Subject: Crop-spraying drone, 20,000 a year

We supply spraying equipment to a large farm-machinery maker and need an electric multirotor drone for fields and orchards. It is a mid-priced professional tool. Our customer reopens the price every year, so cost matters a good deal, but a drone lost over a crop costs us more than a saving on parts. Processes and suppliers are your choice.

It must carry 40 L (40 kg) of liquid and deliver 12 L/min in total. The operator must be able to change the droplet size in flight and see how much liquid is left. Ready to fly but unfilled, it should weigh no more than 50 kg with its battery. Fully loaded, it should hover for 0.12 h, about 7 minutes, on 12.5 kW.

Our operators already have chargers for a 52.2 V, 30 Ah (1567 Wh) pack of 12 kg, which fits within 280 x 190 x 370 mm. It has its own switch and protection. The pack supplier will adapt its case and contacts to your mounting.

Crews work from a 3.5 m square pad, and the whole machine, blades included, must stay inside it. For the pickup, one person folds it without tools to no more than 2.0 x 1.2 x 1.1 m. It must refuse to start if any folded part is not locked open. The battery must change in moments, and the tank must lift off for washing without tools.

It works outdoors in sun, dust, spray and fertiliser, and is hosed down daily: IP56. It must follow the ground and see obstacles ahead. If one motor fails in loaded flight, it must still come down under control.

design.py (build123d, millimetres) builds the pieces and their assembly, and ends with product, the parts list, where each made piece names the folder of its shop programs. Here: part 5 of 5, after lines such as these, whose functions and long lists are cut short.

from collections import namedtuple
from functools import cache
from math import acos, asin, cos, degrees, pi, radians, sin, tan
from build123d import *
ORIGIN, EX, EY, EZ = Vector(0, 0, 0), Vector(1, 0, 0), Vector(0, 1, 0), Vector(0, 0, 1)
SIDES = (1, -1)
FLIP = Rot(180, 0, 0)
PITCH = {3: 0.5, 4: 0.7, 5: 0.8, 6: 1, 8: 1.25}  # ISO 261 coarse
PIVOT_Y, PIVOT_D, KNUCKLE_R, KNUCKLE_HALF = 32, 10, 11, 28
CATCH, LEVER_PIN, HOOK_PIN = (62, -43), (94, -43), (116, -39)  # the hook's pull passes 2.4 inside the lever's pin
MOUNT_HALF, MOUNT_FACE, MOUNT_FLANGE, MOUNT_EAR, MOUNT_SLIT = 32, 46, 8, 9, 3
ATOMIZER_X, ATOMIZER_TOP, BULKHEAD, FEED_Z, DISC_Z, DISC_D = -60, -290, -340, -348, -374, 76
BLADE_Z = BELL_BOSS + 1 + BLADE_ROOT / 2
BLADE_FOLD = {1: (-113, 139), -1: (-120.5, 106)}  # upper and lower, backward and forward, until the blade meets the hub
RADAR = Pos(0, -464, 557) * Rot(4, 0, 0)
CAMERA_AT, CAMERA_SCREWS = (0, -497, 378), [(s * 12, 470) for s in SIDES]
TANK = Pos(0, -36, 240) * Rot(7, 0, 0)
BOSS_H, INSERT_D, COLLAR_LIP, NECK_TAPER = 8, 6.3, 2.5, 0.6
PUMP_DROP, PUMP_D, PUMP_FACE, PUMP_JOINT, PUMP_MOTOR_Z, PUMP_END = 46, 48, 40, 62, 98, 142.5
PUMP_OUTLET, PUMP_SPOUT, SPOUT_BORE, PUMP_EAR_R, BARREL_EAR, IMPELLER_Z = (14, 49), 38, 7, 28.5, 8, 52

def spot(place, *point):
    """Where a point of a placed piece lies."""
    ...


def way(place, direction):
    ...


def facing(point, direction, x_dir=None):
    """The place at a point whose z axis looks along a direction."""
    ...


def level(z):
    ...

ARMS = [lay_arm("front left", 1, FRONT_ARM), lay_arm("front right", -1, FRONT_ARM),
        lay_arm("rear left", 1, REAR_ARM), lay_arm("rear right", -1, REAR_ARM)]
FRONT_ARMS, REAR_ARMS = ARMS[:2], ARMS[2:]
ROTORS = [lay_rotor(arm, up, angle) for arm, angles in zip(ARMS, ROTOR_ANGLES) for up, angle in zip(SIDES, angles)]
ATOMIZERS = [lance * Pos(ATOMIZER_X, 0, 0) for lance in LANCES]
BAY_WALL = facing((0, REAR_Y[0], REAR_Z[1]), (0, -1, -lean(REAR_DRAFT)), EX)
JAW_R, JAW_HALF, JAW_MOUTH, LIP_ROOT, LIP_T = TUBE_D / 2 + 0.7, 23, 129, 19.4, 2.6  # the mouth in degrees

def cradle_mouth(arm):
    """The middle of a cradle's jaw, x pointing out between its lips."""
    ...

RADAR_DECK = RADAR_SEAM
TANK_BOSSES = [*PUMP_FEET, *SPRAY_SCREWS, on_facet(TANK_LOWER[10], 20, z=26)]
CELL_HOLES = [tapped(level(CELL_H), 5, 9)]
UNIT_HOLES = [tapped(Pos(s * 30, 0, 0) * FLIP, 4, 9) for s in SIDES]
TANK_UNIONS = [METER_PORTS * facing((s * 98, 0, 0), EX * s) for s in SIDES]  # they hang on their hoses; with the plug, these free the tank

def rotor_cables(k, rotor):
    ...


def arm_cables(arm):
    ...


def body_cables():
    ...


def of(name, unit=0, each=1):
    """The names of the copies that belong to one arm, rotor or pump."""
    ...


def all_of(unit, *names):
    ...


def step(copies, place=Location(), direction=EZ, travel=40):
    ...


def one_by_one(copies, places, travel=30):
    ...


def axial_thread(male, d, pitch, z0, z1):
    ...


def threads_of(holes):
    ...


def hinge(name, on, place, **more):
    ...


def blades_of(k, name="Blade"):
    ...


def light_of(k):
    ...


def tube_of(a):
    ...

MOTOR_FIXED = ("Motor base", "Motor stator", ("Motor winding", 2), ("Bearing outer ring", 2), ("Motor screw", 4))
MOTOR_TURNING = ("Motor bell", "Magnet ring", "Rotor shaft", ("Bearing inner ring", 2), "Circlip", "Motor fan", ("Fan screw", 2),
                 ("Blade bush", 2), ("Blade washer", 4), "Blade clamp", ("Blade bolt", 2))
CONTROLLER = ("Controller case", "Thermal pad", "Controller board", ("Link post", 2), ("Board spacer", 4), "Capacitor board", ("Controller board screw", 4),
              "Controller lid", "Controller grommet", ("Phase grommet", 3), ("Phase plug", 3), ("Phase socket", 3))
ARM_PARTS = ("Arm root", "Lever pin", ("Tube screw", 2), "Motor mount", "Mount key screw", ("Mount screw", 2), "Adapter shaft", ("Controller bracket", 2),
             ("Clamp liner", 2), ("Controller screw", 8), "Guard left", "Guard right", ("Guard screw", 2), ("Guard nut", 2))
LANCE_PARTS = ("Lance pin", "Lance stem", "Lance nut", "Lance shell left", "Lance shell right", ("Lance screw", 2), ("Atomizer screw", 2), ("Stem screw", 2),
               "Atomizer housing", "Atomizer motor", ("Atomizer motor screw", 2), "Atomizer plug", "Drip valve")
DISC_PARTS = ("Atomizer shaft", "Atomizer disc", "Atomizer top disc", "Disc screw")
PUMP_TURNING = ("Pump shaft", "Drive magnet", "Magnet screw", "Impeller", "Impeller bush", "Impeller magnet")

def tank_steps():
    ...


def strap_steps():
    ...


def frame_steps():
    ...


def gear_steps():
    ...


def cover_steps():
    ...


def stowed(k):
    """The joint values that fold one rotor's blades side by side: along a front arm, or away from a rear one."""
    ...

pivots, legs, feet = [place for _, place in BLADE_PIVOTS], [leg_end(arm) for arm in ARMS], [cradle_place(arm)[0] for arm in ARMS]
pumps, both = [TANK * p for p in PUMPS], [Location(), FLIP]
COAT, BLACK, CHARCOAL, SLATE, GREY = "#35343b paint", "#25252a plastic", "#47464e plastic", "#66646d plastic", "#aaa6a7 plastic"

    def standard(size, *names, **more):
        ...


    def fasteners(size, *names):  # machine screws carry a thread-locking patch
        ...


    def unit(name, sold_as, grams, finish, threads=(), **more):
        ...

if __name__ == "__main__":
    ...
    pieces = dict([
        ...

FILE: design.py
        unit("Battery socket", "blade battery socket 60 V 400 A with signal pins, for board mounting", 190, BLACK),
        unit("Load cell", "flanged compression load cell 50 kg, M5", 45, COAT, threads_of(CELL_HOLES)),
        unit("Hose union", "compression union for 10 mm hose, with two hand nuts that clamp it", 4, BLACK, material="PP"),
        unit("Tank strap", "polyester strap 25 x 2 with stainless side-release buckle and an eyelet at each end, 2 kN", 90, BLACK),
        unit("Strap sleeve", "aluminium spacer sleeve 4.3 x 12 x 14", 3.7, "aluminium"),
        unit("Flow meter", "electromagnetic flow meter, two channels, 12 L/min, 10 mm push-in ports", 170, BLACK, threads_of(UNIT_HOLES)),
        unit("Spray module", "potted two-channel pump motor driver, 52 V 5 A, CAN", 140, BLACK, threads_of(UNIT_HOLES)),
        unit("Level switch", "liquid level sensor with a barbed stem", 14, BLACK), unit("Level seal", "tank grommet for a 16 mm hole", 1, "black rubber", material="rubber FKM"),
        unit("Cap vent", "barbed rubber breather valve for a 12 mm hole", 4, "black rubber", material="rubber FKM"),
        unit("Tank insert", "knurled heat-set insert M4 with flange, stainless", 1.2, "stainless steel", [axial_thread(False, 4, PITCH[4], BOSS_H, 1)]),
        unit("Strainer", "stainless mesh strainer 29 x 47, 50 mesh", 9, "stainless steel"), unit("Tank plug", "sealed in-line connector, 4 brass contacts, 10 A", 22, "#f2b45c plastic"),

        *fasteners("ISO7380 M3x6", "Controller board screw", "Avionics screw"),
        *fasteners("ISO7380 M3x8", "Fan screw", "Atomizer motor screw", "Disc screw", "Power board screw", "Lock sensor screw", "Stereo screw", "Tilt motor screw",
                   "Radar motor screw", "Pump motor screw", "Pump cover screw", "Stem screw", "Atomizer screw"),
        *fasteners("ISO7380 M4x8", "Cradle screw", "Tail screw", "Spray cover screw"), *fasteners("ISO7380 M4x12", "Lid screw"),
        *fasteners("ISO7380 M5x10", "Saddle screw"), *fasteners("ISO10642 M5x10", "Side saddle screw"),
        *fasteners("ISO7380 M4x10", "Controller screw", "Hood screw", "Belly screw", "Load cell screw", "Pump foot screw", "Spray unit screw",
                   "Rear radar screw", "Module screw", "Carrier screw"),
        *fasteners("ISO7380 M4x16", "Tee screw"), *fasteners("ISO7380 M4x20", "Strap screw"), *fasteners("ISO7380 M4x30", "Crossbar screw"), *fasteners("ISO7380 M4x40", "Guard screw"),
        *fasteners("ISO10642 M4x16", "Guide screw"), *fasteners("ISO7380 M5x8", "Tube screw", "Mount key screw"), *fasteners("ISO7380 M5x40", "Leg bolt"),
        *fasteners("ISO4762 M5x12", "Motor screw"), *fasteners("ISO4762 M5x16", "Leg screw"), *fasteners("ISO4762 M5x20", "Mount screw"),
        *fasteners("ISO7380 M6x12", "Frame screw", "Pivot screw"), *fasteners("ISO4762 M6x16", "Fork screw"), *fasteners("ISO7380 M8x30", "Blade bolt"),
        *fasteners("TAPPING 2.9x9.5", "Radar dome screw", "Dome screw", "Lamp screw", "Chin screw", "Camera screw", "Radar screw"),
        *fasteners("TAPPING 2.9x13", "Pump screw", "Pump clamp screw"), *fasteners("TAPPING 2.9x19", "Lance screw"),
        *fasteners("ISO10511 M4", "Guard nut", "Tee nut"), *fasteners("ISO7040 M5", "Leg nut"), *fasteners("DIN137 M6", "Hook washer"),
        unit("Pivot screw washer", "large washer ISO 7093 M6, stainless", 3, "stainless steel"),
        *[unit(name, f"hardened stainless dowel pin ISO 8734 6 x {length}", grams, "stainless steel", material="stainless steel 420")
          for name, length, grams in (("Lever pin", 26, 5.7), ("Hook pin", 35, 7.6))],
        *fasteners("ISO4026 M5x6", "Catch screw"), *fasteners("ISO4026 M3x4", "Magnet screw"),
        *fasteners("ISO2338 3x6", "Lance pin"),
        *standard("NYLON M10", "Pivot washer"), *standard("MAGNET 5x3", "Lock magnet"),
        *[entry for size, name in (("88x2", "Cap seal"), ("37x2", "Outlet seal"), ("41.5x2", "Drain seal"), ("17.5x1.5", "Port seal"), ("41.5x1.5", "Pump seal"))
          for entry in standard(f"ORING {size}", name, material="rubber FKM")]])

    bodies, joints, joins, drives, stops, limbs = {"frame": []}, [], [], [], [], []
    blades_stowed = {joint: value for k in range(8) for joint, value in stowed(k).items()}
    # The lever is worked by hand and holds itself past dead centre, with 2 kN in the hooks. Lifting it stretches them 0.2 more, and then
    # slides their barbs clear of the catch pin; only now can they swing out. Lever and hooks run through their whole ranges singly once the arm is folded.
    HOOK_CLEAR, HOOK_OPEN, HOOK_END, LEVER_OPEN, LIP_OPEN, ARM_AJAR = 68, 110, 176, 49, 4.2, 90

    def lips_at(angle, arms):  # the arm itself pushes them aside
        return {f"{arm.name} cradle lip {k}": angle for arm in arms for k in (1, 2)}

    for a, arm in enumerate(ARMS):
        fold, lever, hook = f"{arm.name} arm", f"{arm.name} lever", f"{arm.name} hook"
        one, end = lambda name: of(name, a)[0], "Front" if arm.front else "Rear"
        bodies[fold] = [*tube_of(a), *all_of(a, *ARM_PARTS), *[copy for k in (2 * a, 2 * a + 1) for copy in all_of(k, *MOTOR_FIXED, *CONTROLLER) + light_of(k)],
                        *(all_of(a, "Antenna sleeve", "Link antenna") if arm.front else all_of(a - 2, *LANCE_PARTS))]
        bodies[lever], bodies[hook] = of("Lock lever", a), all_of(a, "Hook pin", ("Lock hook", 2), ("Hook washer", 2), "Lock magnet")
        first = {lever: LEVER_OPEN, hook: HOOK_OPEN, **blades_stowed, **lips_at(LIP_OPEN, [arm])}
        if not arm.front:
            first |= {f"{ARMS[a - 2].name} lever": LEVER_OPEN, f"{ARMS[a - 2].name} hook": HOOK_OPEN, f"{ARMS[a - 2].name} arm": ARMS[a - 2].fold}
        joints += [hinge(fold, "frame", arm.hinge * Pos(0, PIVOT_Y, 0), range=[0, arm.fold], after=first, holds_by=[of("Lock hook", a, 2)[0], one("Catch pin")]),
                   hinge(lever, fold, arm.hinge * Pos(*LEVER_PIN, 0) * FLIP, range=[0, LEVER_OPEN], after={hook: HOOK_OPEN},
                         holds_by=[of("Lock hook", a, 2)[0], one("Catch pin")]),
                   hinge(hook, lever, arm.hinge * Pos(*HOOK_PIN, 0), range=[0, HOOK_END], after={fold: ARM_AJAR, **blades_stowed},
                         holds_by=[of("Hook washer", a, 2)[0], one("Lock lever")])]
        stops += [{"joint": fold, "at": 0, "between": [one("Arm root"), one("Hinge fork")]}, {"joint": lever, "at": 0, "between": [one("Lock lever"), *tube_of(a)]}]
        joins += [[one("Lever pin"), one("Arm root"), "press"],
                  [*tube_of(a), one("Arm root"), "glue"],
                  [one("Motor mount"), *tube_of(a), "clamp"], [*of(f"{end} hinge grommet", a % 2), f"{end} frame-1", "press"],
                  *[[copy, one("Hook pin"), "press"] for copy in of("Lock hook", a, 2)], [one("Lock magnet"), of("Lock hook", a, 2)[0], "glue"],
                  *[[copy, *tube_of(a), "glue"] for copy in of("Clamp liner", a, 2)],
                  *[[*pair, "clamp"] for pair in zip(of("Controller bracket", a, 2), of("Clamp liner", a, 2))],
                  [one("Link antenna"), one("Antenna sleeve"), "glue"] if arm.front else [*of("Lance pin", a - 2), one("Adapter shaft"), "press"]]
        cradle, mouth = of(f"{end} cradle", a % 2)[0], cradle_mouth(arm)
        for k, s in enumerate(SIDES):
            lip, root = f"{arm.name} cradle lip {k + 1}", spot(mouth, 5 - LIP_ROOT, s * (LIP_ROOT + 3.9), 0)
            y0, y1 = sorted((root.Y - 6 * s, root.Y + 14 * s))
            limbs.append({"name": lip, "of": cradle, "box": [[root.X, y0, -JAW_HALF - 1], [root.X + 42, y1, JAW_HALF + 1]],
                          "at": list(spot(feet[a], root)), "axis": list(way(feet[a], EZ * s)), "range": [0, LIP_OPEN]})

    for k, rotor in enumerate(ROTORS):
        name, one = f"{rotor.name} rotor", lambda name: of(name, k)[0]
        bodies[name] = all_of(k, *MOTOR_TURNING)
        joints.append(hinge(name, f"{rotor.arm.name} arm", rotor.arm.pod * level(rotor.up * (MOUNT_FACE + 24))))
        drives.append({"joint": name, "by": [one("Motor stator"), one("Magnet ring")], "rated": 10, "peak": 19, "speed": 15000})
        for b, (blade, core) in enumerate(zip(blades_of(k), blades_of(k, "Blade core"))):
            bodies[f"{rotor.name} blade {b + 1}"] = [blade, core]
            joins.append([blade, core, "overmould"])
            joints.append(hinge(f"{rotor.name} blade {b + 1}", name, pivots[2 * k + b] * level(BLADE_Z) * Rot(90 - 90 * rotor.up, 0, 0),
                                range=sorted(rotor.hand * end for end in BLADE_FOLD[rotor.up]), holds_by=[of("Blade washer", k, 4)[2 * b + 1], blade]))
        joins += [[one("Motor stator"), one("Motor base"), "glue"], [one("Magnet ring"), one("Motor bell"), "press"], [one("Rotor shaft"), one("Motor bell"), "press"],
                  *[[copy, one("Motor base"), "press"] for copy in of("Bearing outer ring", k, 2)],
                  *[[copy, one("Rotor shaft"), "press"] for copy in of("Bearing inner ring", k, 2)],
                  *[[copy, one(board), "solder"] for copy in of("Link post", k, 2) for board in ("Controller board", "Capacitor board")],
                  [one("Controller grommet"), one("Controller lid"), "press"], [one("Controller lid"), one("Controller case"), "glue"],
                  [one("Thermal pad"), one("Controller case"), "glue"], [*light_of(k), one("Controller case"), "glue"]]

    for j, hand in enumerate(("left", "right")):
        one = lambda name: of(name, j)[0]
        bodies[f"{hand} atomizer"], bodies[f"{hand} pump"] = all_of(j, *DISC_PARTS), all_of(j, *PUMP_TURNING)
        joints += [hinge(f"{hand} atomizer", f"rear {hand} arm", ATOMIZERS[j] * level(BULKHEAD)), hinge(f"{hand} pump", "frame", pumps[j] * level(PUMP_MOTOR_Z))]
        drives += [{"joint": f"{hand} atomizer", "by": [one("Atomizer motor"), one("Atomizer shaft")], "rated": 0.22, "peak": 0.4, "speed": 84000},
                   {"joint": f"{hand} pump", "by": [one("Pump motor"), one("Pump shaft")], "rated": 0.1, "peak": 0.25, "speed": 54000}]
        joins += [[one("Atomizer top disc"), one("Atomizer disc"), "weld"], [one("Impeller magnet"), one("Impeller"), "weld"],
                  [one("Impeller magnet"), one("Drive magnet"), "magnet"],  # through the cup's wall; both halves turn as one body
                  [one("Impeller bush"), one("Impeller"), "press"], [one("Horn seal"), "Rear frame-1", "glue"], [one("Hose grommet"), *of("Hinge fork", j + 2), "glue"],
                  [one("Pump spindle"), one("Pump cup"), "press"], [one("Pump bracket"), one("Pump barrel"), "clamp"],
                  [one("Hose union"), f"Pump housing {hand}-1", "clamp"], [one("Vent grille"), "Nose hood-1", "glue"],
                  [one("Positioning antenna"), one("Positioning dome"), "glue"], *[[copy, one("Lamp housing"), "glue"] for copy in of("Spotlight", j, 2)],
                  ["Battery-1", one("Battery guide"), "rests"], ["Tank-1", one("Side saddle"), "rests"]]

    bodies |= {"camera tilt": of("Camera"), "radar scan": of("Radar antenna")}
    joints += [hinge("camera tilt", "frame", facing(CAMERA_AT, EX), range=[-30, 90]), hinge("radar scan", "frame", RADAR * level(RADAR_DECK + 10))]
    drives += [{"joint": "camera tilt", "by": ["Tilt motor-1", "Camera-1"], "rated": 0.03, "peak": 0.06, "speed": 90},
               {"joint": "radar scan", "by": ["Radar motor-1", "Radar antenna-1"], "rated": 0.04, "peak": 0.1, "speed": 5400}]
    joins += [["Tank-1", "Front saddle-1", "rests"], ["Battery socket-1", "Power board-1", "solder"], ["Cap vent-1", "Tank cap-1", "press"],
              ["Filler collar-1", "Tank-1", "weld"], ["Outlet collar-1", "Tank-1", "weld"], ["Level switch-1", "Level seal-1", "press"],
              ["Battery-1", "Battery latch-1", "snap"], ["Socket seal-1", "Rear lid-1", "press"],
              *[[*pair, "press"] for pair in zip(of("Motor plug", 0, 8), of("Motor socket", 0, 8))]]
    for k in range(len(TANK_BOSSES)):
        joins += [["Tank-1", *of("Tank boss", k), "weld"], [*of("Tank insert", k), *of("Tank boss", k), "press"]]

    def flying(turns, spraying=0):
        return {**{f"{r.name} rotor": 360 * turns * r.hand for r in ROTORS}, "radar scan": 360 * turns,
                "left atomizer": -720 * spraying, "right atomizer": -720 * spraying, "left pump": -720 * spraying, "right pump": 720 * spraying}

    def locks_at(lever, hook):
        return {f"{arm.name} {joint}": angle for arm in ARMS for joint, angle in (("lever", lever), ("hook", hook))}

    product = {
        "name": "Agricultural spraying drone, folding quadcopter with eight coaxial rotors",
        "yearly": 20000,
        "pieces": pieces, "bodies": bodies, "joins": joins, "joints": joints, "stops": stops, "limbs": limbs, "drives": drives, "balances": True,
        "tools": [{"on": "Tank-1", "at": list(spot(TANK, 0, -40, 3)), "payload_kg": 40}],
        "carries": [{"on": ["Tank-1"], "newtons": 400}],
        # 52 V, 262 A in loaded hover: battery (its own switch, fuse and protection) > socket > power board. The flight controller adds up the
        # controllers' shunts and holds the sum to 400 A, which is what pack and socket give; any one motor may take its 77 A peak.
        # 52 V, 33 A each, 77 A peak: 100 A fuse > motor plug > a red and a black 8 mm2 lead > capacitor board > posts > speed controller
        # > three phase leads with bullet connectors > its motor. The rotors have no brake or encoder.
        # Throttle: avionics board > a PWM wire of its own > each controller. The motor CAN bus, looped through all eight and ended twice,
        # is the second way and brings back current and temperature. Each controller makes its own 12 V for gate drive, logic and arm light.
        # 52 V, 7 A: 10 A fuse > each atomizer motor, which has its own driver.
        # 52 V, three feeds in the trunk, each with its fuse: flight (1 A) > flight controller only, with a standby 12 V through the other side tube;
        # auxiliary (3 A) > 12 V > a fuse for each radar, camera, lamp and radio; spray (6 A) > tank plug > spray module > pumps, meter, level switch.
        # A second CAN bus serves battery, radars, cameras, atomizers and spray module; each radio has a serial line. Power board > 12 V > rear radar.
        # Video: pilot's camera and stereo cameras > coaxial leads > radio modules. Antennas > coaxial leads > radio modules.
        # Load cells and front lock sensors > avionics board; rear lock sensors > power board > signal leads. A sensor sees its hook only when that is home.
        # All boards are conformal-coated, and the plugs on power and avionics board are sealed.
        # Liquid: tank > strainer > manifold > pump > hose > flow meter > hose through the rear arm and its lance > drip valve > discs.
        # The airframe has no stop button: the handset stops the motors, and the battery's button cuts the supply.
        "cables": [*[c for k, rotor in enumerate(ROTORS) for c in rotor_cables(k, rotor)], *[c for arm in ARMS for c in arm_cables(arm)], *body_cables()],
        "order": [*frame_steps(), *gear_steps(), *cover_steps(), *tank_steps(), *one_by_one(of("Hose union", 1, 2), TANK_UNIONS),
                  step(of("Tank plug"), direction=-EY), *strap_steps(), step(of("Battery"), BAY_WALL, EY, 400)],
        "show": [{"move": flying(1) | {"camera tilt": 75}, "seconds": 1},
                 {"move": flying(6, 5) | {"camera tilt": 0}, "seconds": 3, "steady": True},
                 {"move": {joint: value + flying(6).get(joint, 0) for joint, value in blades_stowed.items()}, "seconds": 0.8},
                 {"move": locks_at(LEVER_OPEN, HOOK_CLEAR), "seconds": 0.3},
                 {"move": locks_at(LEVER_OPEN, HOOK_OPEN) | lips_at(LIP_OPEN, ARMS), "seconds": 0.2},
                 *[{"move": {f"{arm.name} arm": arm.fold for arm in pair}, "seconds": 1} for pair in (FRONT_ARMS, REAR_ARMS)],
                 {"move": lips_at(0, ARMS), "seconds": 0.1}],
        "spec": {"grams": 50000, "size": [None, None, 780], "volts": 52.2, "watts": 12500, "run_hours": 0.12, "ip": 56, "use": "aircraft, outdoor, wet", "rpm": 2000,
                 "flows": [{"of": "water", "bar": 1, "bore": 5, "in": list(spot(TANK, 0, 0, -5)),
                            "out": list(spot(TANK, s * PUMP_OUTLET[1], PUMP_SPOUT - 2, PUMP_OUTLET[0] - PUMP_DROP))} for s in SIDES]},
    }
